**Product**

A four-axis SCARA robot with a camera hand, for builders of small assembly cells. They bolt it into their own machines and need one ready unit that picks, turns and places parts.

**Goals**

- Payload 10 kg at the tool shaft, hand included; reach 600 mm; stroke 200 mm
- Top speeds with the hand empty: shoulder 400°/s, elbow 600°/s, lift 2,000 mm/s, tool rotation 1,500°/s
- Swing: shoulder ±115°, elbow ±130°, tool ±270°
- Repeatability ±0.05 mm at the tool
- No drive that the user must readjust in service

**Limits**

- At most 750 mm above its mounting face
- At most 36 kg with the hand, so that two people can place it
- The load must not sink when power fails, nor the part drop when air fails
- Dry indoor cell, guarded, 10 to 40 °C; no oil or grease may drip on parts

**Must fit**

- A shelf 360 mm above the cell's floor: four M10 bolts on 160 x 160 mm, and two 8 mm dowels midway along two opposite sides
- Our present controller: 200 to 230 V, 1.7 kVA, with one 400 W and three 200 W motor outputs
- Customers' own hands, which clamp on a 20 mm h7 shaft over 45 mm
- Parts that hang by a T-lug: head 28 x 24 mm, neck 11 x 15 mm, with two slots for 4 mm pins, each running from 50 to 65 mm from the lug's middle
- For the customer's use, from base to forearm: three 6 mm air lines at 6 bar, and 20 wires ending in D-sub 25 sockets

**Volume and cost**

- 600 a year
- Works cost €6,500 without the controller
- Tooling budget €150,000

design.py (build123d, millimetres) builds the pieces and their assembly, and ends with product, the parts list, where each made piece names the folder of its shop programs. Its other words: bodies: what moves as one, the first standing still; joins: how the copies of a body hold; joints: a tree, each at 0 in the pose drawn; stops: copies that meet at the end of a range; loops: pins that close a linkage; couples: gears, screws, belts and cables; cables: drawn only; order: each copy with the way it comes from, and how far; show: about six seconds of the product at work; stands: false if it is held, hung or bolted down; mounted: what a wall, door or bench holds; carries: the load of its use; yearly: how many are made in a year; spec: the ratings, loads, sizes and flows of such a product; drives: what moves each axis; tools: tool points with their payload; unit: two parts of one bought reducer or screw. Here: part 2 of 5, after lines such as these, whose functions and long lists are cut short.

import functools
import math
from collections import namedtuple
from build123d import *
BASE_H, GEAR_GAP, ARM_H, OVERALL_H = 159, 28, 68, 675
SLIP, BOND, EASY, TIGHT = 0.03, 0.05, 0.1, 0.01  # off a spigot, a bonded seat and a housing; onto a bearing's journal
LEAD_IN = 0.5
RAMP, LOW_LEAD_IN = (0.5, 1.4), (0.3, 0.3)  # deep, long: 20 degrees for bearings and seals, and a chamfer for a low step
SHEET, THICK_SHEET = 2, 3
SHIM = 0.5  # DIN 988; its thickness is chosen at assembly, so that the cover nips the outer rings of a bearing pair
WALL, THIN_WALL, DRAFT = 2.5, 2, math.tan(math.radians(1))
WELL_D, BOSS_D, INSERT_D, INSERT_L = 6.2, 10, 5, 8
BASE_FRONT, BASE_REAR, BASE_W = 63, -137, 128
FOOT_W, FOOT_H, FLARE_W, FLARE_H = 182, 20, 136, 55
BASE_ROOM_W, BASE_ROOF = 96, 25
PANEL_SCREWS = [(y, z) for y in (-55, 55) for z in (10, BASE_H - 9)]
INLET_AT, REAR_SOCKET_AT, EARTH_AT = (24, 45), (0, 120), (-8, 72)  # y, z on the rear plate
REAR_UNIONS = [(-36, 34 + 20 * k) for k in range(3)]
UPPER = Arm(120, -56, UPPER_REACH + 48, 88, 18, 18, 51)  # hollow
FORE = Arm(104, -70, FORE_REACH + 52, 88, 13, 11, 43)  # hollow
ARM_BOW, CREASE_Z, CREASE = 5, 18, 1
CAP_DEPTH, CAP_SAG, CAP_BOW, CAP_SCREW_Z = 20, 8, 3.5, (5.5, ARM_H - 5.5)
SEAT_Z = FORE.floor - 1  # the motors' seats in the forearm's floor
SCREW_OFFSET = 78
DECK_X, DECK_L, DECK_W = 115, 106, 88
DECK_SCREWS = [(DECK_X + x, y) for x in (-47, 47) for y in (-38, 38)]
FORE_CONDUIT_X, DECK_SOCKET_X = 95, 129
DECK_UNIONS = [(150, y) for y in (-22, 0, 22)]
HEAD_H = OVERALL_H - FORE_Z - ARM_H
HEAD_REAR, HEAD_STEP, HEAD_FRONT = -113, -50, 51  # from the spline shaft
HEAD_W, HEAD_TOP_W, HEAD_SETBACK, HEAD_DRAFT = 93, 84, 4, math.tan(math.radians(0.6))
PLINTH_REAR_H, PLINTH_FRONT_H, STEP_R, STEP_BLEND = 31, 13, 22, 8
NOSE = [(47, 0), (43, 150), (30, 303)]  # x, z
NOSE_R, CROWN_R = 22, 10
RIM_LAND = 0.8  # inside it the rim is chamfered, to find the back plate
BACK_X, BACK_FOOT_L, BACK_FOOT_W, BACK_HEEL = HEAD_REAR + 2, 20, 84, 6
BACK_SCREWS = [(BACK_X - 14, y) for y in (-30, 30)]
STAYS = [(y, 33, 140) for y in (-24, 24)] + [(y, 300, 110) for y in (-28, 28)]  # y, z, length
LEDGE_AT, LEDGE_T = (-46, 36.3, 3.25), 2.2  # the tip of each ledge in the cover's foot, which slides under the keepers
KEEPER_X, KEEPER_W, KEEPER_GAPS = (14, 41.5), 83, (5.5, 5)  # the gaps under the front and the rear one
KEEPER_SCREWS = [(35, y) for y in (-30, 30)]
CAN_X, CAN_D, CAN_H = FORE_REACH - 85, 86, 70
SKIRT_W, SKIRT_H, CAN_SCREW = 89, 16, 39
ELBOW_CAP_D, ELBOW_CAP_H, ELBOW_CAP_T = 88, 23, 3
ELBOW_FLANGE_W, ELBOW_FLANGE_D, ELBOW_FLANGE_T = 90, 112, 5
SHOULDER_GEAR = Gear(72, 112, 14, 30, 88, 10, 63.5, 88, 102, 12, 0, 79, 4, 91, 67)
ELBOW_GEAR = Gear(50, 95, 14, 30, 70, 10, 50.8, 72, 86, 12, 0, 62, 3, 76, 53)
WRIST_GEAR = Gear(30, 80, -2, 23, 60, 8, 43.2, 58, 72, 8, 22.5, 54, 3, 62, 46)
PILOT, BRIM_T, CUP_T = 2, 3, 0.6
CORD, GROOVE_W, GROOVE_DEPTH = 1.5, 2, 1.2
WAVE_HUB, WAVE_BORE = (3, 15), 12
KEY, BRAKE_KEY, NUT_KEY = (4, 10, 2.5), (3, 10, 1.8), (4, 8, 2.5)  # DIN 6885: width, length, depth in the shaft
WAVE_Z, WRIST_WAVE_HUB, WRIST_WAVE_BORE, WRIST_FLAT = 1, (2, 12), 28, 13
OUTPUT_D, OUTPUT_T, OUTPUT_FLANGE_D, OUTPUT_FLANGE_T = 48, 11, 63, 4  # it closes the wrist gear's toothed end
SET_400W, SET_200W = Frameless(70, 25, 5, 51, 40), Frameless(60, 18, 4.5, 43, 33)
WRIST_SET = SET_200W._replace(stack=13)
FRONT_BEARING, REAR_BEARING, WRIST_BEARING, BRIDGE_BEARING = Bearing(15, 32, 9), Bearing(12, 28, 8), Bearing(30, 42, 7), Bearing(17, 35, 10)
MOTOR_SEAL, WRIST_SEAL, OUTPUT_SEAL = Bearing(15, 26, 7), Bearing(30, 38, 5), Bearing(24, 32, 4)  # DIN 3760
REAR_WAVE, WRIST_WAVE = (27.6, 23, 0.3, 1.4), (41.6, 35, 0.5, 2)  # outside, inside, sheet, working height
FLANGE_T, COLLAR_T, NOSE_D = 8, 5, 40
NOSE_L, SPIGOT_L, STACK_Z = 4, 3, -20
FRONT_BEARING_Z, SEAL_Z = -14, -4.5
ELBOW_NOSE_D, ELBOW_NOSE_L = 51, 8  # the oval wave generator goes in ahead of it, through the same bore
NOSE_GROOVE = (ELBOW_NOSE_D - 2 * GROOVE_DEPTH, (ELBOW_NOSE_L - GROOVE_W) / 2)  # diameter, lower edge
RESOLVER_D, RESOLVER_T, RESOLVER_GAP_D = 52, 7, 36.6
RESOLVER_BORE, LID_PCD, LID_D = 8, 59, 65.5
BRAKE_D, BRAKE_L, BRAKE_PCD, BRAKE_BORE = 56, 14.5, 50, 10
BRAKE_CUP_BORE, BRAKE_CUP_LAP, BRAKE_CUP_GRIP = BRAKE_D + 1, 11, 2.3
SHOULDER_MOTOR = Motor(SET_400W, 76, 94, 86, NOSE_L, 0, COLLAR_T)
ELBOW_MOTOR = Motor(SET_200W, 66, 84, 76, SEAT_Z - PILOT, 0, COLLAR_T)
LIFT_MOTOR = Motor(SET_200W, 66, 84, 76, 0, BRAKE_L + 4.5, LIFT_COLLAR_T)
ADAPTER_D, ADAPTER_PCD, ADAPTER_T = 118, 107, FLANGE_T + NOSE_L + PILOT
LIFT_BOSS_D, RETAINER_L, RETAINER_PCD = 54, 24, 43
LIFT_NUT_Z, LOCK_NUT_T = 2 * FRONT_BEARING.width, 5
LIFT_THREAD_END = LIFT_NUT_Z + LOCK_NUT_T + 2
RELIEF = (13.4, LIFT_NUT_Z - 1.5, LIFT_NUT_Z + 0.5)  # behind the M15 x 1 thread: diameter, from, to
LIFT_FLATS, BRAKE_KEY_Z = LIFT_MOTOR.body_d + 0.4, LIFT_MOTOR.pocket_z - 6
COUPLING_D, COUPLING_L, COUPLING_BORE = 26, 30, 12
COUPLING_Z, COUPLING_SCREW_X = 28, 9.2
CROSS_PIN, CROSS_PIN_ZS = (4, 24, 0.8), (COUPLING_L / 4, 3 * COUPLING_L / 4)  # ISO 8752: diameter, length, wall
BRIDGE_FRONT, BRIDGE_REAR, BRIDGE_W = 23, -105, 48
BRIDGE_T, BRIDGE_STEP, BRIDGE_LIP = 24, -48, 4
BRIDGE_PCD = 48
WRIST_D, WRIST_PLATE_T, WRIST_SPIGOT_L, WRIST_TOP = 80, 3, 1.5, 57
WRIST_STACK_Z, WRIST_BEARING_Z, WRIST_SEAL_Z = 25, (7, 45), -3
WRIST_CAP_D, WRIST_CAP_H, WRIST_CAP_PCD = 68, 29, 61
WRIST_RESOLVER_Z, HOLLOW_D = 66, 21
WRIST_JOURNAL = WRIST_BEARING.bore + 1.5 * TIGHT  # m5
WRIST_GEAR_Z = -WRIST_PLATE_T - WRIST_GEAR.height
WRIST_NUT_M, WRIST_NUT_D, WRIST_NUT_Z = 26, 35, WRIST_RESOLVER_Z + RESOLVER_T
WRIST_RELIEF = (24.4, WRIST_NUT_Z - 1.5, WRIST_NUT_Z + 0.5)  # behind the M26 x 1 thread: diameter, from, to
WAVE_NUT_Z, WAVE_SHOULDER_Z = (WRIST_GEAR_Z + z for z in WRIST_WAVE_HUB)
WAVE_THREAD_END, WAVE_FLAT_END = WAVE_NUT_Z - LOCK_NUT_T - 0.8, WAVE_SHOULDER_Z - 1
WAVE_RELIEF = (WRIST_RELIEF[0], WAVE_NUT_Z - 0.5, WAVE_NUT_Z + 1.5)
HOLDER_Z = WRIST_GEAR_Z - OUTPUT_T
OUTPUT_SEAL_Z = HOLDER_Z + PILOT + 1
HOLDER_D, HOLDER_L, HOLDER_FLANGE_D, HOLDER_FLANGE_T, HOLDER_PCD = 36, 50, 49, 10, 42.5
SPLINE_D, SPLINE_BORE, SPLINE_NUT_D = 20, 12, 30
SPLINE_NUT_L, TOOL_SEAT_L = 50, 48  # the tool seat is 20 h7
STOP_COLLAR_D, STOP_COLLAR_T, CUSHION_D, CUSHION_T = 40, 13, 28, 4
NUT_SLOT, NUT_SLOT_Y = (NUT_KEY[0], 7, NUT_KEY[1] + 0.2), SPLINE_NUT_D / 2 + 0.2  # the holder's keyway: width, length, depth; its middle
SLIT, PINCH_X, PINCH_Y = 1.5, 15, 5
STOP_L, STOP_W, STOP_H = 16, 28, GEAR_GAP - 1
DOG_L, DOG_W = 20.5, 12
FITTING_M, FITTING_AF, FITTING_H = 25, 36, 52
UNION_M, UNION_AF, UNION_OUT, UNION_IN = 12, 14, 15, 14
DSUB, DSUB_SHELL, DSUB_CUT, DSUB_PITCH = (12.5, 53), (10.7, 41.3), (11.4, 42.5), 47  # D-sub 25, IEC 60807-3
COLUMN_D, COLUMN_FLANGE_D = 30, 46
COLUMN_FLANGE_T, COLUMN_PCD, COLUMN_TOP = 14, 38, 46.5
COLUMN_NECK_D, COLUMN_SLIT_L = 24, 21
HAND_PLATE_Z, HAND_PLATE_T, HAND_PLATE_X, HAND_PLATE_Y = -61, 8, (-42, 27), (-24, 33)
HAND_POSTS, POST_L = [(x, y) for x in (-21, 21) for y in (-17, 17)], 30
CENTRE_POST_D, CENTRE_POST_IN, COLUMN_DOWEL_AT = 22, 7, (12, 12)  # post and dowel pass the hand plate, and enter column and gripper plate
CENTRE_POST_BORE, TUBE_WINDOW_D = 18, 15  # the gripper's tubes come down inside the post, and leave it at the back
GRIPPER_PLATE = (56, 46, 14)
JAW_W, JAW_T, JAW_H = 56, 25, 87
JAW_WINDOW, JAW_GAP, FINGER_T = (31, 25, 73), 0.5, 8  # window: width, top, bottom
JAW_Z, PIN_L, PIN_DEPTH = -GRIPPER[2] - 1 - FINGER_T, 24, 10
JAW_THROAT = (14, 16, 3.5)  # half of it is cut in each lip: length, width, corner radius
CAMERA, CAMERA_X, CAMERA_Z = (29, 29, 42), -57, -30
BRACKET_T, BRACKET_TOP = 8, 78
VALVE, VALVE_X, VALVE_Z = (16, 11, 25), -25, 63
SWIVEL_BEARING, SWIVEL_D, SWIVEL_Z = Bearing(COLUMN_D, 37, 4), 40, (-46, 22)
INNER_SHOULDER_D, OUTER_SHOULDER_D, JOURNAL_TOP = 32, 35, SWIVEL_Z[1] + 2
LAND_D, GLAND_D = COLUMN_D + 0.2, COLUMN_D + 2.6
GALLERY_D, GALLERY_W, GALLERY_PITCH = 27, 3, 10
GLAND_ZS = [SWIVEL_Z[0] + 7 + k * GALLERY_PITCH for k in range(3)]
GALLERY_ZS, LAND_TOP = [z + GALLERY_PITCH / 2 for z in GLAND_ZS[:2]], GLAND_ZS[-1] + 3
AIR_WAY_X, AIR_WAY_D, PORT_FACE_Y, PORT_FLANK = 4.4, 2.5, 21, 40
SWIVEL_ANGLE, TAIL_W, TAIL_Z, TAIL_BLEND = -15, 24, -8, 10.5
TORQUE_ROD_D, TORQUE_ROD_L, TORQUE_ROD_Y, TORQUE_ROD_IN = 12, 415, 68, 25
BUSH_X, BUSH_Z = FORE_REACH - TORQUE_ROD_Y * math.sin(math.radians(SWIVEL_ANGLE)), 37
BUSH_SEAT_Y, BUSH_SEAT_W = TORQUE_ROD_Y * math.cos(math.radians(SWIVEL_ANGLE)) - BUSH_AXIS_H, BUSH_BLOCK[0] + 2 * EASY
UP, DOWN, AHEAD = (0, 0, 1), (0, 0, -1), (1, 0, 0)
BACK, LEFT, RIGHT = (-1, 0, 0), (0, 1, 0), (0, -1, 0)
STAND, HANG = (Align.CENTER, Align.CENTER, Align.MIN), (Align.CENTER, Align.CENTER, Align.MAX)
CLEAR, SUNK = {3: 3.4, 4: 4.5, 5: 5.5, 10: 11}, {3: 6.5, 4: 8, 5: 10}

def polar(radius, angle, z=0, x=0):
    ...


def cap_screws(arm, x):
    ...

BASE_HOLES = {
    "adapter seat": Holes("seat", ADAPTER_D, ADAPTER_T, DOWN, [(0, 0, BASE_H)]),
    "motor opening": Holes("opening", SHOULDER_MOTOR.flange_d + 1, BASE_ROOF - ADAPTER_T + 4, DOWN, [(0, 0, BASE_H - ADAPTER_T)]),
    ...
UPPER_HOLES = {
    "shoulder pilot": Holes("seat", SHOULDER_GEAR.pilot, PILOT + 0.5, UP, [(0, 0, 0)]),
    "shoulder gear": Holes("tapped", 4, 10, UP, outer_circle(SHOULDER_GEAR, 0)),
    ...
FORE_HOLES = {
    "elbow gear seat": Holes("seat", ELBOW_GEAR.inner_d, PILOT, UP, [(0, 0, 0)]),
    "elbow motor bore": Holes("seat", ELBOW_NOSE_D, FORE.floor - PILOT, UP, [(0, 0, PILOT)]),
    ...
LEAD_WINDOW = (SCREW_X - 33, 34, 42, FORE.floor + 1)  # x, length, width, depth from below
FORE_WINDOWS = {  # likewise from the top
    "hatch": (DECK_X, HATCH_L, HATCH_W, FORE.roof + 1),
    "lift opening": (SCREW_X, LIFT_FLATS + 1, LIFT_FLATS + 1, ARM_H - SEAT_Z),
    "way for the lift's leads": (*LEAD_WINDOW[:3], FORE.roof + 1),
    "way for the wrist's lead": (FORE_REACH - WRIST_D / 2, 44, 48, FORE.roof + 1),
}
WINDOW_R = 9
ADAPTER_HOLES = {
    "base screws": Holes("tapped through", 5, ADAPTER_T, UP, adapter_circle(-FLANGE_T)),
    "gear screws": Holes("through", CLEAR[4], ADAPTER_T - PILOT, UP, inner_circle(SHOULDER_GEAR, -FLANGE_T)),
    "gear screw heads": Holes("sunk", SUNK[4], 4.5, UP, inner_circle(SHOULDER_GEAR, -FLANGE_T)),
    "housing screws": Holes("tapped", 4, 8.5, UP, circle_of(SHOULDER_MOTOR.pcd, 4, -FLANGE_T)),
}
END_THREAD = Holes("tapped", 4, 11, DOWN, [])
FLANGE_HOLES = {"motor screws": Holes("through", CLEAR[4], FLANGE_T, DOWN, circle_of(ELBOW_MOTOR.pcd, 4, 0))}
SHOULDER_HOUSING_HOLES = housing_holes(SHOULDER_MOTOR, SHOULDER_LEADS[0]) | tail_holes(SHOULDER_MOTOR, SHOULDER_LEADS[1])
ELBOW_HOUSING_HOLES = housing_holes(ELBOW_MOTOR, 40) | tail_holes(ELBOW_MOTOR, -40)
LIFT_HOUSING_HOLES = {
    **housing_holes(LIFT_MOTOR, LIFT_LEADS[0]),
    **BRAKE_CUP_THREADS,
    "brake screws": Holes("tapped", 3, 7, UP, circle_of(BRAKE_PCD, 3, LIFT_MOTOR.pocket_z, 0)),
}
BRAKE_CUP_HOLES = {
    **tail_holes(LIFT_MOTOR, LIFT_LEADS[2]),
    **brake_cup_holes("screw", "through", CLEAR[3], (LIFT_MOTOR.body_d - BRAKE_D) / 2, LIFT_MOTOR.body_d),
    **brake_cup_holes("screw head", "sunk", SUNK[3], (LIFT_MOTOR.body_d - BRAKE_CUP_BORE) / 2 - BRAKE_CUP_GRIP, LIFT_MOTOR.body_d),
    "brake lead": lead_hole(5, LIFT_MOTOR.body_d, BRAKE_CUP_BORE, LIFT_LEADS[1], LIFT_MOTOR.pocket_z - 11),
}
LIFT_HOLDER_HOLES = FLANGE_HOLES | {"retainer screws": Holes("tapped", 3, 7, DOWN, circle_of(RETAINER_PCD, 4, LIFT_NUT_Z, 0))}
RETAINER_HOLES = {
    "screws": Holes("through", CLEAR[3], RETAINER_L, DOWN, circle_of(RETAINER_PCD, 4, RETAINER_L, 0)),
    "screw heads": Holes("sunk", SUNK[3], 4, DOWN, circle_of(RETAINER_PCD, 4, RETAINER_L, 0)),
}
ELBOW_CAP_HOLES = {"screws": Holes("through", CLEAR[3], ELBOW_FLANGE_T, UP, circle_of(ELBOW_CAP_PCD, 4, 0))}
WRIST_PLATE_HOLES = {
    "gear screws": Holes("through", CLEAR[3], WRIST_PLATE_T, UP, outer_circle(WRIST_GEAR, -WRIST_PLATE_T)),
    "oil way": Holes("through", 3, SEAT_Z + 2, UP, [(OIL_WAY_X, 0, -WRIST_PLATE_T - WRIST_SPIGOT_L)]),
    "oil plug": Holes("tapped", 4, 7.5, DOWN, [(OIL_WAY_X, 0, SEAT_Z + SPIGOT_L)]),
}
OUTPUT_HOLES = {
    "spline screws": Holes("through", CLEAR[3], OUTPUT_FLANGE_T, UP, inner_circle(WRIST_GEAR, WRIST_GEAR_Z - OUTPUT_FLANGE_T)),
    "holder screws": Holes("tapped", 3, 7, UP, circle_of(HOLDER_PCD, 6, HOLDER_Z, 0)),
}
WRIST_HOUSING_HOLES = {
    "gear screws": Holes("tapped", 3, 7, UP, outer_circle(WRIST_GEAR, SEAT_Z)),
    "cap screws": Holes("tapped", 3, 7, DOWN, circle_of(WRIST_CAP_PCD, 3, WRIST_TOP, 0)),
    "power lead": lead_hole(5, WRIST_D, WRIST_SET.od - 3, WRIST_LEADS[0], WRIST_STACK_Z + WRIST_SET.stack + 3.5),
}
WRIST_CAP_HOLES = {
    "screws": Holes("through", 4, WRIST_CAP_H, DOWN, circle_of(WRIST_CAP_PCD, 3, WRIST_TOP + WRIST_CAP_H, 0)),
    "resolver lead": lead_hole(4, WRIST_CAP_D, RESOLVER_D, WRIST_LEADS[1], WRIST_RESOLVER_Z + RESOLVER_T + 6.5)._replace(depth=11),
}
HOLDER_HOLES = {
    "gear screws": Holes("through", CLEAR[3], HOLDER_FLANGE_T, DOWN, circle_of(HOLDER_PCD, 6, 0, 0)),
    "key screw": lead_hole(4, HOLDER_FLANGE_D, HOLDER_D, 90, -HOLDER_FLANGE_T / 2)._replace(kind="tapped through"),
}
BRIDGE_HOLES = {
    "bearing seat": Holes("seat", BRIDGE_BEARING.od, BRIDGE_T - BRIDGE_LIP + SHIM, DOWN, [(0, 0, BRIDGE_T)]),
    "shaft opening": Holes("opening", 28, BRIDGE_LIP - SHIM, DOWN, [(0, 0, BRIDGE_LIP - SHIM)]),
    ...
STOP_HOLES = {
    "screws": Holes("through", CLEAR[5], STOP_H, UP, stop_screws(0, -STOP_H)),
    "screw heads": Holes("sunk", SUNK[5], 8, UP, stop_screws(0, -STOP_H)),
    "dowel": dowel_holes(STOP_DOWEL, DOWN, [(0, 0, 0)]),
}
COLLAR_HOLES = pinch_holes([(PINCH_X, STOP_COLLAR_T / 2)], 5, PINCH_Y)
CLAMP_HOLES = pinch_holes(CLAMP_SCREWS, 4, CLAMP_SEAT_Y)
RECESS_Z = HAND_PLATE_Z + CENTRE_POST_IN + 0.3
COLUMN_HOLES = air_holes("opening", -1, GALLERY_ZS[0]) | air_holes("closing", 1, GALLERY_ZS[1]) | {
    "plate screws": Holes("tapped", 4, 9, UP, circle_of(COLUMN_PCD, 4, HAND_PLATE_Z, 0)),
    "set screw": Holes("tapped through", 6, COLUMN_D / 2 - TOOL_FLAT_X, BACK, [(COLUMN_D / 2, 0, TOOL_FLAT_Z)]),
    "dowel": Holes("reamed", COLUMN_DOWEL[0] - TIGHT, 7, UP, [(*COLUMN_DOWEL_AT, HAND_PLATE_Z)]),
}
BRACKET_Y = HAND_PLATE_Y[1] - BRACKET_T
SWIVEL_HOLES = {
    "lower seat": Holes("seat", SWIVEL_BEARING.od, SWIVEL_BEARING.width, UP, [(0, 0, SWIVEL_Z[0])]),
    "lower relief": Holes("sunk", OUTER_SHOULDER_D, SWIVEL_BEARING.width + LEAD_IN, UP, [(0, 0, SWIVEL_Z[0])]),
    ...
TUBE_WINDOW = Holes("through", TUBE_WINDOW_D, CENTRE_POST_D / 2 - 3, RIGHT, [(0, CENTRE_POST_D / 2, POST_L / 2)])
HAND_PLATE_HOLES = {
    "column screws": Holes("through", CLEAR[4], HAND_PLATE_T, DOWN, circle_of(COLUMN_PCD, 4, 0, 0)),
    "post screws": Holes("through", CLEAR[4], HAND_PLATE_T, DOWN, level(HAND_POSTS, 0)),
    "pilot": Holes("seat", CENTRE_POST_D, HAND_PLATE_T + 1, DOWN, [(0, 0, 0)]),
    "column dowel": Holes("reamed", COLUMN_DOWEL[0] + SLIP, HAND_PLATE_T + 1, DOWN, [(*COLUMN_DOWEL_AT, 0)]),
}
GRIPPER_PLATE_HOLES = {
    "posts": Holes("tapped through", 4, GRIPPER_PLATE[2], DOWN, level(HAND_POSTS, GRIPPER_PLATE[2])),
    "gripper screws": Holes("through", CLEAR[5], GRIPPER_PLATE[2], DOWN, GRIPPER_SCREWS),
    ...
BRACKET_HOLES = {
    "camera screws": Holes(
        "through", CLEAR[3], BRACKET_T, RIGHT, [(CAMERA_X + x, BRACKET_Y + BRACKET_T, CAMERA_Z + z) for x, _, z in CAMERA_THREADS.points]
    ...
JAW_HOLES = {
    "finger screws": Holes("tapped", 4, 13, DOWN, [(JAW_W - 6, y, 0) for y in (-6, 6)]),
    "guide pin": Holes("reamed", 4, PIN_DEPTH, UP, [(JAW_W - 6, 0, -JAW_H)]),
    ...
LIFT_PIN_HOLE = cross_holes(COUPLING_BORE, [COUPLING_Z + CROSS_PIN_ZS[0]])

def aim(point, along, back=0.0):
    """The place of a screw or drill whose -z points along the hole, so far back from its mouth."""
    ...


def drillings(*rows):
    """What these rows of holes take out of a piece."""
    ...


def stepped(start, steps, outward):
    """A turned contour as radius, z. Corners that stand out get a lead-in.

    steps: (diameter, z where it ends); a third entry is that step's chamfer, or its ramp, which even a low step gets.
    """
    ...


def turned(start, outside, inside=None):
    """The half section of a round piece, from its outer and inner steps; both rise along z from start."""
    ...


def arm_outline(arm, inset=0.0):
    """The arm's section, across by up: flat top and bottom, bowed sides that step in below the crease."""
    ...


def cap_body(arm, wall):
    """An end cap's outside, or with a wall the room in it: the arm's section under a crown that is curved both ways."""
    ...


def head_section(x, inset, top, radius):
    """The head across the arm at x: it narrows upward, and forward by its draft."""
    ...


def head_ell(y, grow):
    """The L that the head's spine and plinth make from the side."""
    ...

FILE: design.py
def head_body(wall):
    """The head cover's outside, or with a wall the room in it: an L of spine and plinth, and a slimmer hood set into it."""
    rear, wide, bevel = HEAD_REAR - bool(wall), HEAD_W / 2 + 1, 14
    with BuildPart() as hood:
        with BuildSketch(Plane.XZ):
            with BuildLine():
                foot, belly, brow = (NOSE[0][0] - wall, -3), (NOSE[1][0] - wall, NOSE[1][1]), (NOSE[2][0] - wall, NOSE[2][1] - wall)
                nape = (HEAD_STEP - 15, HEAD_H - HEAD_SETBACK + 1 - wall)
                ThreePointArc(foot, belly, brow)
                SagittaArc(brow, nape, -2.5)
                Polyline(nape, (nape[0], foot[1]), foot)
            make_face()
        extrude(amount=wide, both=True)
        loft([head_section(x, wall + HEAD_SETBACK, HEAD_H, 0) for x in (rear, HEAD_FRONT)], ruled=True, mode=Mode.INTERSECT)
        fillet([e for e in hood.edges() if e.length > HEAD_H / 2 and e.center().X > 0], NOSE_R - wall)
        fillet([e for e in hood.faces().sort_by(Axis.Z)[-1].edges() if e.center().X > nape[0] + 1], CROWN_R - 2 - wall)
    with BuildPart() as body:
        loft([head_section(x, wall, HEAD_H - wall - (x - HEAD_REAR) * DRAFT, CROWN_R - wall) for x in (rear, HEAD_FRONT + 1)], ruled=True)
        shrink = -1 - wall * math.sqrt(2)
        loft([head_ell(y, shrink + wide - abs(y)) for y in (-wide, bevel - wide, wide - bevel, wide)], ruled=True, mode=Mode.INTERSECT)
        step = body.edges().filter_by_position(Axis.X, HEAD_STEP - 5, HEAD_FRONT)
        fillet([e for e in step if e.center().Z > 0 and abs(e.center().Y) > wide - bevel + 0.5], STEP_BLEND - wall)
        add(hood.part)
        with BuildSketch(Plane.XY.offset(-bool(wall))):  # the plinth's bowed front
            with BuildLine():
                tip = HEAD_FRONT - wall
                ThreePointArc((tip - CAP_SAG, -wide), (tip, 0), (tip - CAP_SAG, wide))
                Polyline((tip - CAP_SAG, wide), (rear - 1, wide), (rear - 1, -wide), (tip - CAP_SAG, -wide))
            make_face()
        extrude(amount=HEAD_H + 5, mode=Mode.INTERSECT)
    return body.part


def can_body(wall):
    """The lift motor's can, hanging from z = 0, or with a wall the room in it."""
    rise = 1 if wall else 0
    with BuildPart() as body:
        with BuildSketch(Plane.XY.offset(rise)):
            RectangleRounded(SKIRT_W - 2 * wall, SKIRT_W - 2 * wall, 5 - wall)
        extrude(amount=-(SKIRT_H - wall + rise), taper=1)
        with Locations((0, 0, -1)):
            Cone(CAN_D / 2 - wall - CAN_H * HEAD_DRAFT, CAN_D / 2 - wall, CAN_H - wall - 1, align=(Align.CENTER, Align.CENTER, Align.MAX))
        fillet(body.edges().sort_by(Axis.Z)[0], 4 - wall)
    return body.part


def base_outline(feet=True):
    side = [(FOOT_W / 2, 0), (FOOT_W / 2, FOOT_H)] if feet else [(FLARE_W / 2, 0)]
    side += [(FLARE_W / 2, FOOT_H), (BASE_W / 2 + 2, FLARE_H - 2), (BASE_W / 2, FLARE_H), (BASE_W / 2, BASE_H)]
    with BuildSketch() as section:
        Polygon(*side, *[(-y, z) for y, z in side[::-1]], align=None)
        fillet([v for v in section.vertices() if abs(v.X) < FOOT_W / 2 - 1], 2)
        if feet:  # small radii leave the washers their flat
            fillet([v for v in section.vertices() if abs(v.X) > FOOT_W / 2 - 1], 0.8)
    return section.sketch


# ======== Base, arms and covers ========


def base_section(stock=0):
    with BuildSketch() as section:
        add(base_outline())
        if stock:
            Rectangle(FOOT_W - 2, 2 * stock)
        with Locations((0, FOOT_H)):
            RectangleRounded(BASE_ROOM_W, BASE_H - BASE_ROOF - FOOT_H, 4, align=(Align.CENTER, Align.MIN), mode=Mode.SUBTRACT)
    return section.sketch


def arm_section(arm, stock=0):
    with BuildSketch() as section:
        add(arm_outline(arm))
        if stock:
            with Locations((0, ARM_H / 2)):
                Rectangle(arm.width - 2 * ARM_BOW - 2, ARM_H + 2 * stock)
        with Locations((0, arm.floor)):
            RectangleRounded(arm.room_w, ARM_H - arm.floor - arm.roof, 3, align=(Align.CENTER, Align.MIN), mode=Mode.SUBTRACT)
    return section.sketch


def make_base():
    with BuildPart() as base:
        extrude(Plane.YZ.offset(BASE_REAR) * base_section(), BASE_FRONT - BASE_REAR, dir=AHEAD)
        add(drillings(*BASE_HOLES.values()), mode=Mode.SUBTRACT)
    return base.part


def make_front_plate():
    """Lies flat: x across the base, y up it."""
    with BuildPart() as plate:
        with BuildSketch():
            add(base_outline(feet=False))
            offset(amount=-0.5)
            with Locations(*PANEL_SCREWS):
                Circle(CLEAR[4] / 2, mode=Mode.SUBTRACT)
        extrude(amount=SHEET)
    return plate.part


def socket_cutout():
    with BuildSketch() as cutout:
        RectangleRounded(*DSUB_CUT, 1.5)
        SlotCenterToCenter(DSUB_PITCH, 3.2, rotation=90)
    return cutout.sketch


def make_rear_plate():
    with BuildPart() as plate:
        add(make_front_plate())
        with BuildSketch():
            with Locations(INLET_AT):
                Circle(FITTING_M / 2 + 0.2)
            with Locations(*REAR_UNIONS):
                Circle(UNION_M / 2 + 0.2)
            with Locations(REAR_SOCKET_AT):
                add(socket_cutout(), rotation=90)
            with Locations(EARTH_AT):
                Circle(CLEAR[4] / 2)
        extrude(amount=SHEET, mode=Mode.SUBTRACT)
    return plate.part


def make_upper_arm():
    with BuildPart() as arm:
        extrude(Plane.YZ.offset(UPPER.start) * arm_section(UPPER), UPPER.end - UPPER.start, dir=AHEAD)
        add(drillings(*UPPER_HOLES.values()), mode=Mode.SUBTRACT)
    return arm.part


def make_forearm():
    with BuildPart() as arm:
        extrude(Plane.YZ.offset(FORE.start) * arm_section(FORE), FORE.end - FORE.start, dir=AHEAD)
        for x, length, width, depth in FORE_WINDOWS.values():
            with BuildSketch(Plane((x, 0, ARM_H))):
                RectangleRounded(length, width, WINDOW_R)
            extrude(amount=-depth, mode=Mode.SUBTRACT)
        x, length, width, depth = LEAD_WINDOW
        with BuildSketch(Plane((x, 0, 0))):
            RectangleRounded(length, width, WINDOW_R)
        extrude(amount=depth, mode=Mode.SUBTRACT)
        with Locations((BUSH_X, BUSH_SEAT_Y, 0)):  # the seat of the torque rod's bush
            Box(BUSH_SEAT_W, ARM_BOW, ARM_H, align=(Align.CENTER, Align.MIN, Align.MIN), mode=Mode.SUBTRACT)
        add(drillings(*FORE_HOLES.values()), mode=Mode.SUBTRACT)
    return arm.part


def cap_room(arm):
    """The room in an end cap, less the four screw bosses in its corners."""
    with BuildPart() as room:
        add(cap_body(arm, THIN_WALL))
        with BuildSketch(Plane.YZ.offset(CAP_DEPTH)):
            with Locations(*[(y + math.copysign(10, y), z + math.copysign(10, z - ARM_H / 2)) for _, y, z in cap_screws(arm, 0)]):
                RectangleRounded(20 + BOSS_D, 20 + BOSS_D, BOSS_D / 2)
        extrude(amount=-CAP_DEPTH, taper=1, mode=Mode.SUBTRACT)
    return room.part


def screw_well(depth):
    """A moulded well for an M3 head, with a floor one wall thick on z = 0."""
    with BuildPart() as well:
        Cone(CLEAR[3] / 2, CLEAR[3] / 2 + THIN_WALL * DRAFT, THIN_WALL, align=STAND)
        with Locations((0, 0, THIN_WALL)):
            Cone(WELL_D / 2, WELL_D / 2 + depth * DRAFT, depth, align=STAND)
    return well.part


def cap_wells(arm):
    return [aim(point, BACK) * screw_well(CAP_DEPTH) for point in cap_screws(arm, 0)]


def end_cap(arm):
    with BuildPart() as cap:
        add(cap_body(arm, 0))
        add(cap_room(arm), mode=Mode.SUBTRACT)
        add(cap_wells(arm), mode=Mode.SUBTRACT)
    return cap.part


def make_upper_arm_cap():
    return end_cap(UPPER)


def make_forearm_cap():
    return end_cap(FORE)


def head_room():
    """The room in the head cover, less the four bosses for the stays and the two ledges along its foot."""
    with BuildPart() as boss:
        Cone(4.3, 4.3 + 30 * DRAFT, 30, align=STAND)
        Cone(2.3, 2.3 - 30 * DRAFT, 30, align=STAND, mode=Mode.SUBTRACT)
        Cylinder(INSERT_D / 2, INSERT_L + 1, align=STAND, mode=Mode.SUBTRACT)
    with BuildPart() as ledge:
        for x in (0, HEAD_FRONT - LEDGE_AT[0]):
            with BuildSketch(Plane.YZ.offset(x)):
                Rectangle(HEAD_W - 2 * LEDGE_AT[1] + 2 * x * HEAD_DRAFT, LEDGE_T + 2 * x * HEAD_DRAFT)
        loft(ruled=True)
    with BuildPart() as room:
        add(head_body(WALL))
        loft([head_section(HEAD_REAR + x, RIM_LAND + x, HEAD_H - WALL - 1, CROWN_R) for x in (-0.5, WALL)], ruled=True)
        add([aim((BACK_X + SHEET + length, y, z), BACK) * boss.part for y, z, length in STAYS], mode=Mode.SUBTRACT)
        add([Pos(LEDGE_AT[0], side * HEAD_W / 2, LEDGE_AT[2]) * ledge.part for side in (-1, 1)], mode=Mode.SUBTRACT)
    return room.part


def make_head_cover():
    with BuildPart() as cover:
        add(head_body(0))
        add(head_room(), mode=Mode.SUBTRACT)
    return cover.part


def make_cover_keeper():
    with BuildPart() as keeper:
        with BuildSketch():
            with Locations((KEEPER_X[0], 0)):
                RectangleRounded(KEEPER_X[1] - KEEPER_X[0], KEEPER_W, 3, align=(Align.MIN, Align.CENTER))
            Circle(WRIST_CAP_D / 2 + 1, mode=Mode.SUBTRACT)
            with Locations(*KEEPER_SCREWS):
                Circle(CLEAR[4] / 2, mode=Mode.SUBTRACT)
        extrude(amount=THICK_SHEET)
    return keeper.part


def back_outline():
    """The back plate fits into the head cover's rim."""
    inset, top = WALL + 0.4, HEAD_H - WALL - 0.5
    with BuildSketch() as outline:
        add(Plane.YZ.offset(BACK_X).to_local_coords(head_section(BACK_X, inset, top, CROWN_R - inset)))
        with Locations((0, BACK_HEEL)):
            Rectangle(HEAD_W, HEAD_H, align=(Align.CENTER, Align.MIN), mode=Mode.INTERSECT)
            Rectangle(BACK_FOOT_W, BACK_HEEL - 2 * SHEET, align=(Align.CENTER, Align.MAX))
        with Locations(*[(y, z) for y, z, _ in STAYS]):
            Circle(CLEAR[4] / 2, mode=Mode.SUBTRACT)
    return outline.sketch


def make_back_plate():
    with BuildPart() as plate:
        extrude(Plane.YZ * back_outline(), SHEET, dir=AHEAD)
        with BuildSketch(Plane.XZ):  # the foot, bent at a radius of one thickness
            with Locations((-SHEET, 2 * SHEET)):
                Circle(2 * SHEET)
                Circle(SHEET, mode=Mode.SUBTRACT)
                Rectangle(2 * SHEET, 2 * SHEET, align=(Align.MIN, Align.MAX), mode=Mode.INTERSECT)
            with Locations((-SHEET, 0)):
                Rectangle(BACK_FOOT_L - SHEET, SHEET, align=(Align.MAX, Align.MIN))
        extrude(amount=BACK_FOOT_W / 2, both=True)
        with Locations(*[(x - BACK_X, y, SHEET) for x, y in BACK_SCREWS]):
            Hole(CLEAR[4] / 2, SHEET)
    return plate.part


def can_room():
    with BuildPart() as room:
        add(can_body(THIN_WALL))
        with BuildSketch(Plane.XY.offset(-SKIRT_H)):
            with GridLocations(2 * CAN_SCREW + 20, 2 * CAN_SCREW + 20, 2, 2):
                RectangleRounded(20 + BOSS_D, 20 + BOSS_D, BOSS_D / 2)
        extrude(amount=SKIRT_H, taper=1, mode=Mode.SUBTRACT)
    return room.part


def can_wells():
    return [aim((x, y, 0), UP) * screw_well(SKIRT_H) for x in (-CAN_SCREW, CAN_SCREW) for y in (-CAN_SCREW, CAN_SCREW)]


def make_motor_can():
    with BuildPart() as can:
        add(can_body(0))
        add(can_room(), mode=Mode.SUBTRACT)
        add(can_wells(), mode=Mode.SUBTRACT)
    return can.part


def make_deck_plate():
    with BuildPart() as plate:
        with BuildSketch():
            RectangleRounded(DECK_L, DECK_W, 3)
            with Locations((-DECK_X, 0)):
                with Locations(*DECK_SCREWS):
                    Circle(CLEAR[4] / 2, mode=Mode.SUBTRACT)
                with Locations((FORE_CONDUIT_X, 0)):
                    Circle(FITTING_M / 2 + 0.2, mode=Mode.SUBTRACT)
                with Locations(*DECK_UNIONS):
                    Circle(UNION_M / 2 + 0.2, mode=Mode.SUBTRACT)
                with Locations((DECK_SOCKET_X, 0)):
                    add(socket_cutout(), mode=Mode.SUBTRACT)
        extrude(amount=SHEET)
    return plate.part


def elbow_cap_profile():
    with BuildSketch(Plane.XZ) as half:
        Rectangle(ELBOW_CAP_D / 2, ELBOW_CAP_H, align=Align.MIN)
        fillet(half.vertices().sort_by_distance((ELBOW_CAP_D, ELBOW_CAP_H, 0))[0], 3)
        Rectangle(ELBOW_FLANGE_D / 2, ELBOW_FLANGE_T, align=Align.MIN)
        Rectangle(ELBOW_CAP_D / 2 - WALL, ELBOW_CAP_H - ELBOW_CAP_T, align=Align.MIN, mode=Mode.SUBTRACT)
    return half.sketch


def make_elbow_cap():
    with BuildPart() as cap:
        revolve(elbow_cap_profile(), Axis.Z)
        Box(ELBOW_FLANGE_W, ELBOW_FLANGE_W, ELBOW_CAP_H, align=STAND, mode=Mode.INTERSECT)
        add(drillings(*ELBOW_CAP_HOLES.values()), mode=Mode.SUBTRACT)
    return cap.part


def make_stop_block():
    with BuildPart() as block:
        with BuildSketch():
            RectangleRounded(STOP_L, STOP_W, 1)
        extrude(amount=-STOP_H)
        add(drillings(*STOP_HOLES.values()), mode=Mode.SUBTRACT)
    return block.part


def home_dog(gear):
    with BuildPart() as dog:
        with BuildSketch():
            with Locations((DOG_W / 2, 0)):
                RectangleRounded(DOG_L, DOG_W, 2, align=(Align.MAX, Align.CENTER))
            Circle(CLEAR[gear.m] / 2, mode=Mode.SUBTRACT)
        extrude(amount=THICK_SHEET)
    return dog.part


def make_shoulder_dog():
    return home_dog(SHOULDER_GEAR)


def make_elbow_dog():
    return home_dog(ELBOW_GEAR)


def make_wrist_dog():
    """A tongue on an arc, whose two notches lie under screws of the spline nut's holder."""
    with BuildPart() as dog:
        with BuildSketch() as outline:
            Circle(HOLDER_FLANGE_D / 2 + 2)
            Polygon((0, 0), *[polar(WRIST_D, angle)[:2] for angle in (42, 138)], align=None, mode=Mode.INTERSECT)
            Rectangle(DOG_W, WRIST_D / 2 - 0.5, align=(Align.CENTER, Align.MIN))
            Circle(HOLDER_D / 2 + 0.4, mode=Mode.SUBTRACT)
            with PolarLocations(HOLDER_PCD / 2 - 2, 6):
                SlotCenterToCenter(4, CLEAR[3], mode=Mode.SUBTRACT)
            fillet(outline.vertices(), 0.6)
        extrude(amount=THICK_SHEET)
    return dog.part


# ======== Motors ========


def flange_bore(end):
    """Front bearing, bonded against its shoulder, then the lip seal against a rim."""
    return [(FRONT_BEARING.od + 2 * TIGHT, FRONT_BEARING_Z + FRONT_BEARING.width), (MOTOR_SEAL.od, SEAL_Z + MOTOR_SEAL.width), (22, end, 0)]


def shoulder_adapter_profile():
    outside = [(NOSE_D, -FLANGE_T - SPIGOT_L), (SET_400W.od - SLIP, -FLANGE_T), (ADAPTER_D - EASY, NOSE_L + PILOT)]
    return turned(FRONT_BEARING_Z, outside, flange_bore(NOSE_L) + [(SHOULDER_GEAR.inner_d, NOSE_L + PILOT)])


def elbow_flange_profile():
    outside = [(NOSE_D, -FLANGE_T - SPIGOT_L), (SET_200W.od - SLIP, -FLANGE_T), (ELBOW_MOTOR.flange_d, 0)]
    return turned(FRONT_BEARING_Z, outside + [(ELBOW_NOSE_D - SLIP, ELBOW_NOSE_L)], flange_bore(ELBOW_NOSE_L))


def housing_profile(motor):
    """From the tail: resolver seat, or a spigot for the brake's cup; rear bearing with its wave washer; end windings; stator seat."""
    outside = [(motor.body_d - EASY, -FLANGE_T - motor.collar_t), (motor.flange_d, -FLANGE_T)]
    inside = [
        (22, motor.bearing_z - REAR_WAVE[3], 0),
        (REAR_BEARING.od, motor.bearing_z + REAR_BEARING.width),
        (motor.set.od - 2, motor.stack_z),
        (motor.set.od, -FLANGE_T),
    ]
    if motor.brake_room:
        return turned(motor.pocket_z, [(BRAKE_CUP_BORE - SLIP, motor.pocket_z + BRAKE_CUP_LAP)] + outside, inside)
    return turned(motor.tail_z, outside, [(RESOLVER_D, motor.resolver_z + RESOLVER_T), (RESOLVER_D - 3, motor.pocket_z)] + inside)


def brake_cup_profile():
    seat, rim = LIFT_MOTOR.resolver_z + RESOLVER_T, LIFT_MOTOR.pocket_z + BRAKE_CUP_LAP
    inside = [(RESOLVER_D, seat), (RESOLVER_D - 3, seat + 2), (BRAKE_CUP_BORE, rim)]
    return turned(LIFT_MOTOR.tail_z, [(LIFT_MOTOR.body_d - EASY, rim)], inside)


def shaft_tail(motor):
    """A motor shaft's steps from the resolver to the rotor's shoulder."""
    brake = [(BRAKE_BORE - SLIP, motor.pocket_z, LOW_LEAD_IN)] if motor.brake_room else []
    return [
        (RESOLVER_BORE - SLIP, motor.resolver_z + RESOLVER_T),
        *brake,
        (REAR_BEARING.bore + TIGHT, motor.bearing_z + REAR_BEARING.width, RAMP),
        (16, motor.stack_z - 3),
        (motor.set.bore - SLIP, STACK_Z + 2),
        (motor.set.bore + 3, STACK_Z + 4),
    ]


def shaft_end(motor):
    return motor.reach + WAVE_HUB[1] - 0.5


def gear_shaft_profile(motor):
    front = [(19, FRONT_BEARING_Z), (FRONT_BEARING.bore + TIGHT, motor.reach + WAVE_HUB[0], RAMP), (WAVE_BORE - SLIP, shaft_end(motor))]
    return turned(motor.shaft_z, shaft_tail(motor) + front)

def lift_shaft_profile():
    front = [
        (19, 0), (FRONT_BEARING.bore + TIGHT, RELIEF[1], LOW_LEAD_IN), (RELIEF[0], RELIEF[2]),
        (FRONT_BEARING.bore, LIFT_THREAD_END), (COUPLING_BORE, COUPLING_Z + COUPLING_L / 2)
    ]
    return turned(LIFT_MOTOR.shaft_z, shaft_tail(LIFT_MOTOR) + front)


def lift_holder_profile():
    outside = [(SET_200W.od - SLIP, -FLANGE_T), (LIFT_MOTOR.flange_d, 0), (LIFT_BOSS_D, LIFT_NUT_Z)]
    return turned(-FLANGE_T - SPIGOT_L, outside, [(27, -SHIM), (FRONT_BEARING.od, LIFT_NUT_Z)])


def retainer_profile():
    return turned(0, [(LIFT_BOSS_D, RETAINER_L)], [(COUPLING_D + 2, RETAINER_L)])


def wrist_plate_profile():
    """Its lower spigot centres the flexspline's brim."""
    outside = [(WRIST_GEAR.pilot - SLIP, -WRIST_PLATE_T, LOW_LEAD_IN), (WRIST_D, 0), (WRIST_SET.od - SLIP, SEAT_Z + SPIGOT_L)]
    inside = [(34, WRIST_SEAL_Z), (WRIST_SEAL.od, WRIST_BEARING_Z[0], RAMP), (WRIST_BEARING.od + 2 * TIGHT, SEAT_Z + SPIGOT_L)]
    return turned(-WRIST_PLATE_T - WRIST_SPIGOT_L, outside, inside)


def wrist_output_profile():
    """From below: a recess that centres the spline nut, the seal's seat, room for the ring nut, and a recess for the circular spline."""
    rim = WRIST_GEAR_Z + PILOT
    inside = [
        (SPLINE_NUT_D, HOLDER_Z + PILOT + EASY, LOW_LEAD_IN), (27, OUTPUT_SEAL_Z, 0),
        (OUTPUT_SEAL.od, OUTPUT_SEAL_Z + OUTPUT_SEAL.width + 0.3, LOW_LEAD_IN),
        (WRIST_NUT_D + 2, WRIST_GEAR_Z), (WRIST_GEAR.inner_d, rim, LOW_LEAD_IN),
    ]
    return turned(HOLDER_Z, [(OUTPUT_D, WRIST_GEAR_Z - OUTPUT_FLANGE_T), (OUTPUT_FLANGE_D, rim)], inside)


def wrist_housing_profile():
    inside = [
        (WRIST_SET.od, WRIST_STACK_Z + WRIST_SET.stack),
        (WRIST_SET.od - 2, WRIST_BEARING_Z[1]),
        (WRIST_BEARING.od, WRIST_BEARING_Z[1] + WRIST_BEARING.width + WRIST_WAVE[3]),
        (RESOLVER_GAP_D, WRIST_TOP + PILOT),
    ]
    return turned(SEAT_Z, [(WRIST_D, WRIST_TOP), (RESOLVER_D - SLIP, WRIST_TOP + PILOT)], inside)


def wrist_cap_profile():
    top = WRIST_TOP + WRIST_CAP_H
    return turned(
        WRIST_TOP, [(WRIST_CAP_D, top)], [(RESOLVER_D, WRIST_RESOLVER_Z + RESOLVER_T), (RESOLVER_D - 3, top - 4), (SPLINE_D + 3, top)]
    )


def wrist_shaft_profile():
    """Steps for the output seal, the wave generator and its nut, front seal and bearing, rotor, rear bearing, resolver and its nut."""
    top = WRIST_NUT_Z + LOCK_NUT_T + 1
    outside = [
        (OUTPUT_SEAL.bore, WAVE_THREAD_END, RAMP),
        (WRIST_NUT_M, WAVE_RELIEF[1], (0.9, 0.9)),
        (WAVE_RELIEF[0], WAVE_RELIEF[2]),
        (WRIST_WAVE_BORE - SLIP, WAVE_SHOULDER_Z, LOW_LEAD_IN),
        (WRIST_JOURNAL, WRIST_BEARING_Z[0] + WRIST_BEARING.width, RAMP),
        (WRIST_SET.bore, WRIST_STACK_Z - 5),
        (WRIST_SET.bore + 3, WRIST_STACK_Z - 2),
        (WRIST_SET.bore - SLIP, WRIST_BEARING_Z[1], LOW_LEAD_IN),
        (WRIST_JOURNAL, WRIST_RESOLVER_Z, RAMP),
        (WRIST_WAVE_BORE - SLIP, WRIST_RELIEF[1], LOW_LEAD_IN),
        (WRIST_RELIEF[0], WRIST_RELIEF[2]),
        (WRIST_NUT_M, top, 0.7),
    ]
    return turned(OUTPUT_SEAL_Z, outside, [(HOLLOW_D, top, 0)])


def holder_profile():
    """The spline nut stands proud of it, as its pilot."""
    inside = [(SPLINE_D + 2, PILOT - SPLINE_NUT_L), (SPLINE_NUT_D, 0)]
    return turned(-HOLDER_L, [(HOLDER_D, -HOLDER_FLANGE_T, 2.5), (HOLDER_FLANGE_D, 0)], inside)


def collar_profile():
    return turned(0, [(STOP_COLLAR_D, STOP_COLLAR_T)], [(SPLINE_D, STOP_COLLAR_T, LOW_LEAD_IN)])


def column_profile():
    """From below: the flange, the lower bearing's shoulder, the swivel's journal with its two air galleries, and the neck."""
    journal = COLUMN_D - 2 * TIGHT
    outside = [
        (COLUMN_FLANGE_D, HAND_PLATE_Z + COLUMN_FLANGE_T), (INNER_SHOULDER_D, SWIVEL_Z[0]),
        *[step for z in GALLERY_ZS for step in ((journal, z - GALLERY_W / 2, RAMP), (GALLERY_D, z + GALLERY_W / 2))],
        (journal, JOURNAL_TOP, RAMP), (COLUMN_NECK_D - SLIP, COLUMN_TOP, LOW_LEAD_IN),
    ]
    with BuildSketch(Plane.XZ) as half:
        Polygon(
            *stepped(HAND_PLATE_Z, outside, 1), (SPLINE_D / 2 + LEAD_IN, COLUMN_TOP), (SPLINE_D / 2, COLUMN_TOP - LEAD_IN),
            (SPLINE_D / 2, 0), (0, 0), (0, RECESS_Z), (CENTRE_POST_D / 2, RECESS_Z),
            (CENTRE_POST_D / 2, HAND_PLATE_Z + LEAD_IN), (CENTRE_POST_D / 2 + LEAD_IN, HAND_PLATE_Z), align=None
        )
    return half.sketch


def clamp_profile():
    """Its nose bears on the inner ring of the swivel's upper bearing."""
    outside = [(INNER_SHOULDER_D + 1, SWIVEL_Z[1] + 1, 0), (STOP_COLLAR_D, COLUMN_TOP)]
    return turned(SWIVEL_Z[1], outside, [(LAND_D, JOURNAL_TOP + 0.5, 0), (COLUMN_NECK_D, COLUMN_TOP)])


def centre_post_profile():
    top = POST_L + HAND_PLATE_T + CENTRE_POST_IN
    return turned(-CENTRE_POST_IN, [(CENTRE_POST_D - SLIP, top)], [(CENTRE_POST_BORE, top, 0)])


def creep_groove(bearing, z):
    """Diameter and lower edge of the groove in a floating bearing's seat, whose O-ring keeps the outer ring from creeping."""
    return bearing.od + 2 * GROOVE_DEPTH, z + (bearing.width - GROOVE_W) / 2


def round_piece(profile, holes, flats=0, groove=None):
    """A turned piece with its holes; flats: the width of a square milled on its flange."""
    with BuildPart() as piece:
        revolve(profile, Axis.Z)
        if groove:
            with Locations((0, 0, groove[1])):
                Cylinder(groove[0] / 2, GROOVE_W, align=STAND, mode=Mode.SUBTRACT)
        if flats:
            Box(flats, flats, OVERALL_H, mode=Mode.INTERSECT)
        add(drillings(*holes.values()), mode=Mode.SUBTRACT)
    return piece.part


def key_plane(key, shaft_d, z):
    """The floor of a keyway on a shaft's +x side."""
    return Plane((shaft_d / 2 - key[2], 0, z), x_dir=UP, z_dir=AHEAD)


def wave_key_z(motor):
    return (motor.reach + WAVE_HUB[0] + shaft_end(motor)) / 2


def tail_thread(motor):
    return END_THREAD._replace(along=UP, points=[(0, 0, motor.shaft_z)])


def gear_shaft(motor):
    with BuildPart() as shaft:
        revolve(gear_shaft_profile(motor), Axis.Z)
        with BuildSketch(key_plane(KEY, WAVE_BORE, wave_key_z(motor))):
            SlotOverall(KEY[1], KEY[0])
        extrude(amount=KEY[0], mode=Mode.SUBTRACT)
        add(drillings(END_THREAD._replace(points=[(0, 0, shaft_end(motor))]), tail_thread(motor)), mode=Mode.SUBTRACT)
    return shaft.part


def make_shoulder_adapter():
    return round_piece(shoulder_adapter_profile(), ADAPTER_HOLES)


def make_shoulder_housing():
    return round_piece(housing_profile(SHOULDER_MOTOR), SHOULDER_HOUSING_HOLES, groove=creep_groove(REAR_BEARING, SHOULDER_MOTOR.bearing_z))


def make_shoulder_shaft():
    return gear_shaft(SHOULDER_MOTOR)


def make_elbow_flange():
    with BuildPart() as flange:
        add(round_piece(elbow_flange_profile(), FLANGE_HOLES))
        add(make_ring(NOSE_GROOVE[0], ELBOW_NOSE_D, GROOVE_W, NOSE_GROOVE[1]), mode=Mode.SUBTRACT)
    return flange.part


def make_elbow_housing():
    return round_piece(housing_profile(ELBOW_MOTOR), ELBOW_HOUSING_HOLES, groove=creep_groove(REAR_BEARING, ELBOW_MOTOR.bearing_z))


def make_elbow_shaft():
    return gear_shaft(ELBOW_MOTOR)


def make_resolver_lid():
    with BuildPart() as lid:
        with BuildSketch():
            Circle(LID_D / 2)
            with PolarLocations(LID_PCD / 2, 3):
                Circle(CLEAR[3] / 2, mode=Mode.SUBTRACT)
        extrude(amount=SHEET)
    return lid.part


def make_lift_housing():
    return round_piece(housing_profile(LIFT_MOTOR), LIFT_HOUSING_HOLES, LIFT_FLATS, creep_groove(REAR_BEARING, LIFT_MOTOR.bearing_z))


def make_brake_cup():
    return round_piece(brake_cup_profile(), BRAKE_CUP_HOLES)


def make_lift_bearing_holder():
    return round_piece(lift_holder_profile(), LIFT_HOLDER_HOLES, LIFT_FLATS)


def make_lift_retainer():
    return round_piece(retainer_profile(), RETAINER_HOLES)


def make_lift_shaft():
    with BuildPart() as shaft:
        revolve(lift_shaft_profile(), Axis.Z)
        with BuildSketch(key_plane(BRAKE_KEY, BRAKE_BORE, BRAKE_KEY_Z)):
            SlotOverall(BRAKE_KEY[1], BRAKE_KEY[0])
        extrude(amount=BRAKE_KEY[0], mode=Mode.SUBTRACT)
        add(drillings(tail_thread(LIFT_MOTOR), LIFT_PIN_HOLE), mode=Mode.SUBTRACT)
    return shaft.part


def make_wrist_plate():
    return round_piece(wrist_plate_profile(), WRIST_PLATE_HOLES)


def make_wrist_output():
    return round_piece(wrist_output_profile(), OUTPUT_HOLES)


def make_wrist_housing():
    return round_piece(wrist_housing_profile(), WRIST_HOUSING_HOLES, groove=creep_groove(WRIST_BEARING, WRIST_BEARING_Z[1]))


def make_wrist_cap():
    return round_piece(wrist_cap_profile(), WRIST_CAP_HOLES)


def make_wrist_shaft():
    with BuildPart() as shaft:
        revolve(wrist_shaft_profile(), Axis.Z)
        with Locations((WRIST_FLAT, 0, WAVE_FLAT_END)):  # the flat backs up the wave generator's clamp
            Box(5, WRIST_WAVE_BORE, WAVE_FLAT_END - WAVE_NUT_Z, align=(Align.MIN, Align.CENTER, Align.MAX), mode=Mode.SUBTRACT)
    return shaft.part


# ======== Quill and hand ========


def make_spline_nut_holder():
    with BuildPart() as holder:
        add(round_piece(holder_profile(), HOLDER_HOLES))
        with BuildSketch(Plane((0, NUT_SLOT_Y, 0))):
            SlotOverall(NUT_SLOT[1], NUT_SLOT[0], rotation=90)
        extrude(amount=-NUT_SLOT[2], mode=Mode.SUBTRACT)
    return holder.part


def make_stop_collar():
    with BuildPart() as collar:
        add(round_piece(collar_profile(), COLLAR_HOLES))
        Box(STOP_COLLAR_D, SLIT, STOP_COLLAR_T, align=(Align.MIN, Align.CENTER, Align.MIN), mode=Mode.SUBTRACT)
    return collar.part


def make_bridge():
    with BuildPart() as bridge:
        with BuildSketch(Plane((BRIDGE_REAR, 0, 0))):
            RectangleRounded(BRIDGE_FRONT - BRIDGE_REAR, BRIDGE_W, 4, align=(Align.MIN, Align.CENTER))
        extrude(amount=BRIDGE_T + SHEET)
        with Locations((BRIDGE_STEP, 0, BRIDGE_T)):
            Box(SCREW_OFFSET, BRIDGE_W, SHEET, align=(Align.MIN, Align.CENTER, Align.MIN), mode=Mode.SUBTRACT)
        add(drillings(*BRIDGE_HOLES.values()), mode=Mode.SUBTRACT)
    return bridge.part


def make_bridge_cover():
    with BuildPart() as cover:
        with BuildSketch():
            RectangleRounded(2 * BRIDGE_FRONT, 2 * BRIDGE_FRONT, 4)
            Circle(BRIDGE_BEARING.od / 2 - 2.5, mode=Mode.SUBTRACT)
            with PolarLocations(BRIDGE_PCD / 2, 4, 45):
                Circle(CLEAR[3] / 2, mode=Mode.SUBTRACT)
        extrude(amount=SHEET)
    return cover.part


def make_hand_column():
    with BuildPart() as column:
        add(round_piece(column_profile(), COLUMN_HOLES))
        with Locations((0, 0, COLUMN_TOP)):
            Box(SLIT, COLUMN_D, COLUMN_SLIT_L, align=HANG, mode=Mode.SUBTRACT)
    return column.part


def make_column_clamp():
    """It squeezes the column's slit neck onto the spline shaft."""
    with BuildPart() as clamp:
        add(round_piece(clamp_profile(), CLAMP_HOLES))
        Box(STOP_COLLAR_D, SLIT, COLUMN_TOP, align=(Align.MIN, Align.CENTER, Align.MIN), mode=Mode.SUBTRACT)
    return clamp.part


def sleeve_outline():
    """Round, with a flat at the back for the air ports."""
    x, y, _ = polar(SWIVEL_D / 2, 90 - PORT_FLANK)
    flat = x - (PORT_FACE_Y - y) / math.tan(math.radians(PORT_FLANK))
    with BuildSketch() as outline:
        with BuildLine():
            ThreePointArc((-x, y), (0, -SWIVEL_D / 2), (x, y))
            Polyline((x, y), (flat, PORT_FACE_Y), (-flat, PORT_FACE_Y), (-x, y))
        make_face()
    return outline.sketch


def tail_outline():
    with BuildSketch() as outline:
        Circle(SWIVEL_D / 2)
        with Locations((0, TORQUE_ROD_Y / 2)):
            SlotCenterToCenter(TORQUE_ROD_Y, TAIL_W, rotation=90)
        fillet(outline.vertices().filter_by_position(Axis.Y, 1, SWIVEL_D / 2), TAIL_BLEND)
    return outline.sketch


def make_swivel():
    with BuildPart() as swivel:
        extrude(Plane.XY.offset(SWIVEL_Z[0]) * sleeve_outline(), TAIL_Z - SWIVEL_Z[0], dir=UP)
        extrude(Plane.XY.offset(TAIL_Z) * tail_outline(), SWIVEL_Z[1] - TAIL_Z, dir=UP)
        add(drillings(*SWIVEL_HOLES.values()), mode=Mode.SUBTRACT)
        with Locations(*[(0, 0, z) for z in GLAND_ZS]):
            Cylinder(GLAND_D / 2, GROOVE_W, mode=Mode.SUBTRACT)
    return swivel.part


def make_centre_post():
    """It centres both plates on the column; z = 0 is the top of the gripper's."""
    with BuildPart() as post:
        revolve(centre_post_profile(), Axis.Z)
        add(drillings(TUBE_WINDOW), mode=Mode.SUBTRACT)
    return post.part


def make_hand_plate():
    with BuildPart() as plate:
        with BuildSketch(Plane((HAND_PLATE_X[0], HAND_PLATE_Y[0], 0))):
            RectangleRounded(HAND_PLATE_X[1] - HAND_PLATE_X[0], HAND_PLATE_Y[1] - HAND_PLATE_Y[0], 2, align=Align.MIN)
        extrude(amount=-HAND_PLATE_T)
        add(drillings(*HAND_PLATE_HOLES.values()), mode=Mode.SUBTRACT)
    return plate.part


def make_gripper_plate():
    with BuildPart() as plate:
        with BuildSketch():
            RectangleRounded(*GRIPPER_PLATE[:2], 2)
        extrude(amount=GRIPPER_PLATE[2])
        add(drillings(*GRIPPER_PLATE_HOLES.values()), mode=Mode.SUBTRACT)
    return plate.part


def make_camera_bracket():
    """An upright on the swivel's tail, with an arm for the camera and a mast for the valve."""
    left, right, tip, mast = HAND_PLATE_X[0], -TAIL_W / 2, CAMERA_X - CAMERA[0] / 2 - 1, VALVE_X - VALVE[0] / 2 - 1
    arm_low, arm_high, shoulder = -5, 23, VALVE_Z - 2
    with BuildPart() as bracket:
        with BuildSketch(Plane.XZ.offset(-BRACKET_Y)) as side:
            Polygon(
                (left, SWIVEL_Z[0]), (right, SWIVEL_Z[0]), (right, BRACKET_TOP), (mast, BRACKET_TOP), (mast, shoulder),
                (left, shoulder - 8), (left, arm_high), (tip, arm_high), (tip, arm_low), (left, arm_low), align=None
            )
            fillet(
                [v for v in side.vertices() if (round(v.X, 1), round(v.Y)) in ((mast, shoulder), (left, arm_high), (left, arm_low))], 5.5
            )
        extrude(amount=-BRACKET_T)
        add(drillings(*BRACKET_HOLES.values()), mode=Mode.SUBTRACT)
    return bracket.part


def make_jaw():
    """Two of these close to a frame with a window. Their lips hook square under the work's lug, and hold it without friction or air.

    8.5 kg lifted at 1 g put 84 N on each lip, which is 3 MPa. With the grip's 124 N, that tips the jaw about its outer heel
    and pulls 400 N on the inner bolt, which has 1000 N of preload. The guide pins run in slots of the work, and turn it with the roll.
    """
    width, top, bottom = JAW_WINDOW
    with BuildPart() as jaw:
        with BuildSketch(Plane.XZ) as side:
            Polygon(
                (JAW_GAP, 0), (JAW_GAP, -top), (width, -top), (width, -bottom),
                (JAW_GAP, -bottom), (JAW_GAP, -JAW_H), (JAW_W, -JAW_H), (JAW_W, 0), align=None
            )
            fillet(side.vertices().group_by(Axis.X)[-2], 5.5)
            fillet(side.vertices().group_by(Axis.Y)[0] + side.vertices().group_by(Axis.Y)[-1], 1)
        extrude(amount=JAW_T / 2, both=True)
        with BuildSketch(Plane.XY.offset(-JAW_H)):
            RectangleRounded(*JAW_THROAT)
        extrude(amount=JAW_H - bottom, mode=Mode.SUBTRACT)
        add(drillings(*JAW_HOLES.values()), mode=Mode.SUBTRACT)
    return jaw.part


# ======== Bought parts ========

HEADS = {3: (5.5, 2.5), 4: (7, 3), 5: (8.5, 4), 6: (10, 5), 8: (13, 6)}  # ISO 4762: head, key


@functools.cache
def make_screw(name):
    """ISO 4762 cap screw, ISO 7380 button screw or ISO 4026 set screw, by its name."""
    standard, size = name.split(" M")
    m, length = map(int, size.split("x"))
    high, key = {"ISO4762": (m, HEADS[m][1]), "ISO7380": (0.55 * m, HEADS[m][1] - 0.5), "ISO4026": (0, m / 2)}[standard]
    with BuildPart() as screw:
        with BuildSketch(Plane.XZ):
            Polygon((0, -length), (0.38 * m, -length), (m / 2, 0.12 * m - length), (m / 2, 0), (0, 0), align=None)
            if standard == "ISO4762":
                rim = HEADS[m][0] / 2
                Polygon((0, 0), (rim, 0), (rim, 0.9 * m), (0.9 * rim, m), (0, m), align=None)
            if standard == "ISO7380":
                with BuildLine():
                    Polyline((0.4 * m, high), (0, high), (0, 0), (0.95 * m, 0), (0.95 * m, 0.08 * m))
                    SagittaArc((0.95 * m, 0.08 * m), (0.4 * m, high), -0.07 * m)
                make_face()
        revolve(axis=Axis.Z)
        with BuildSketch(Plane.XY.offset(high)):
            RegularPolygon(key / 2, 6, major_radius=False)
        extrude(amount=-0.45 * m, mode=Mode.SUBTRACT)
    return screw.part


def make_ring(bore, od, height, z=0):
    with BuildPart() as ring:
        with BuildSketch(Plane.XY.offset(z)):
            Circle(od / 2)
            Circle(bore / 2, mode=Mode.SUBTRACT)
        extrude(amount=height)
    return ring.part


def make_hex_nut(bore, flats, height, z=0):
    with BuildPart() as nut:
        with BuildSketch(Plane.XY.offset(z)):
            RegularPolygon(flats / 2, 6, major_radius=False)
        extrude(amount=height)
        revolve(
            turned(z, [(1.16 * flats, z + height, 0.06 * flats if height > 0.2 * flats else LEAD_IN)], [(bore, z + height, 0)]),
            Axis.Z, mode=Mode.INTERSECT
        )
    return nut.part


def make_standoff(length, m=4, flats=7, stud=INSERT_L):
    """With a stud below z = 0 and a thread in its top."""
    with BuildPart() as post:
        add(make_hex_nut(0, flats, length))
        Cylinder(m / 2, stud, align=HANG)
        with Locations((0, 0, length)):
            Hole(m / 2, min(10, length - 1))
    return post.part


def make_grooved_pin():
    # The raised edges of its three grooves are drawn as a thicker end
    with BuildPart() as pin:
        revolve(turned(0, [(4.08, PIN_DEPTH), (4, PIN_L)]), Axis.Z)
    return pin.part


def make_dowel(dowel):
    """Its upper end lies at z = 0."""
    with BuildPart() as pin:
        revolve(turned(-dowel[1], [(dowel[0] + TIGHT, 0)]), Axis.Z)
    return pin.part


def make_cross_pin():
    d, length, wall = CROSS_PIN
    with BuildPart() as pin:
        revolve(turned(-length, [(d, 0, (wall / 2, wall))], [(d - 2 * wall, 0, 0)]), Axis.Z)
        Box(d, 0.5, length, align=(Align.MIN, Align.CENTER, Align.MAX), mode=Mode.SUBTRACT)
    return pin.part


def make_circlip(size):
    inner, ear = size.groove / 2, size.gap / 2 + 2
    with BuildPart() as ring:
        with BuildSketch():
            with Locations((0, 0.2 * size.width)):
                Circle(inner + 0.8 * size.width)
            Rectangle(size.gap + 8, size.shaft, align=(Align.CENTER, Align.MAX))
            Circle(inner + size.lug, mode=Mode.INTERSECT)
            Circle(inner, mode=Mode.SUBTRACT)
            Rectangle(size.gap, size.shaft, align=(Align.CENTER, Align.MAX), mode=Mode.SUBTRACT)
            with Locations((0, -math.sqrt((inner + size.lug - 2) ** 2 - ear**2))), GridLocations(2 * ear, 0, 2, 1):
                Circle(1, mode=Mode.SUBTRACT)  # for the pliers
        extrude(amount=size.t)
    return ring.part


def circlip_groove(size, z):
    return make_ring(size.groove, size.shaft + 1, size.slot, z)


def make_key(key, square=False):
    with BuildPart() as piece:
        with BuildSketch():
            (Rectangle if square else SlotOverall)(key[1], key[0])
        extrude(amount=key[0])
    return piece.part
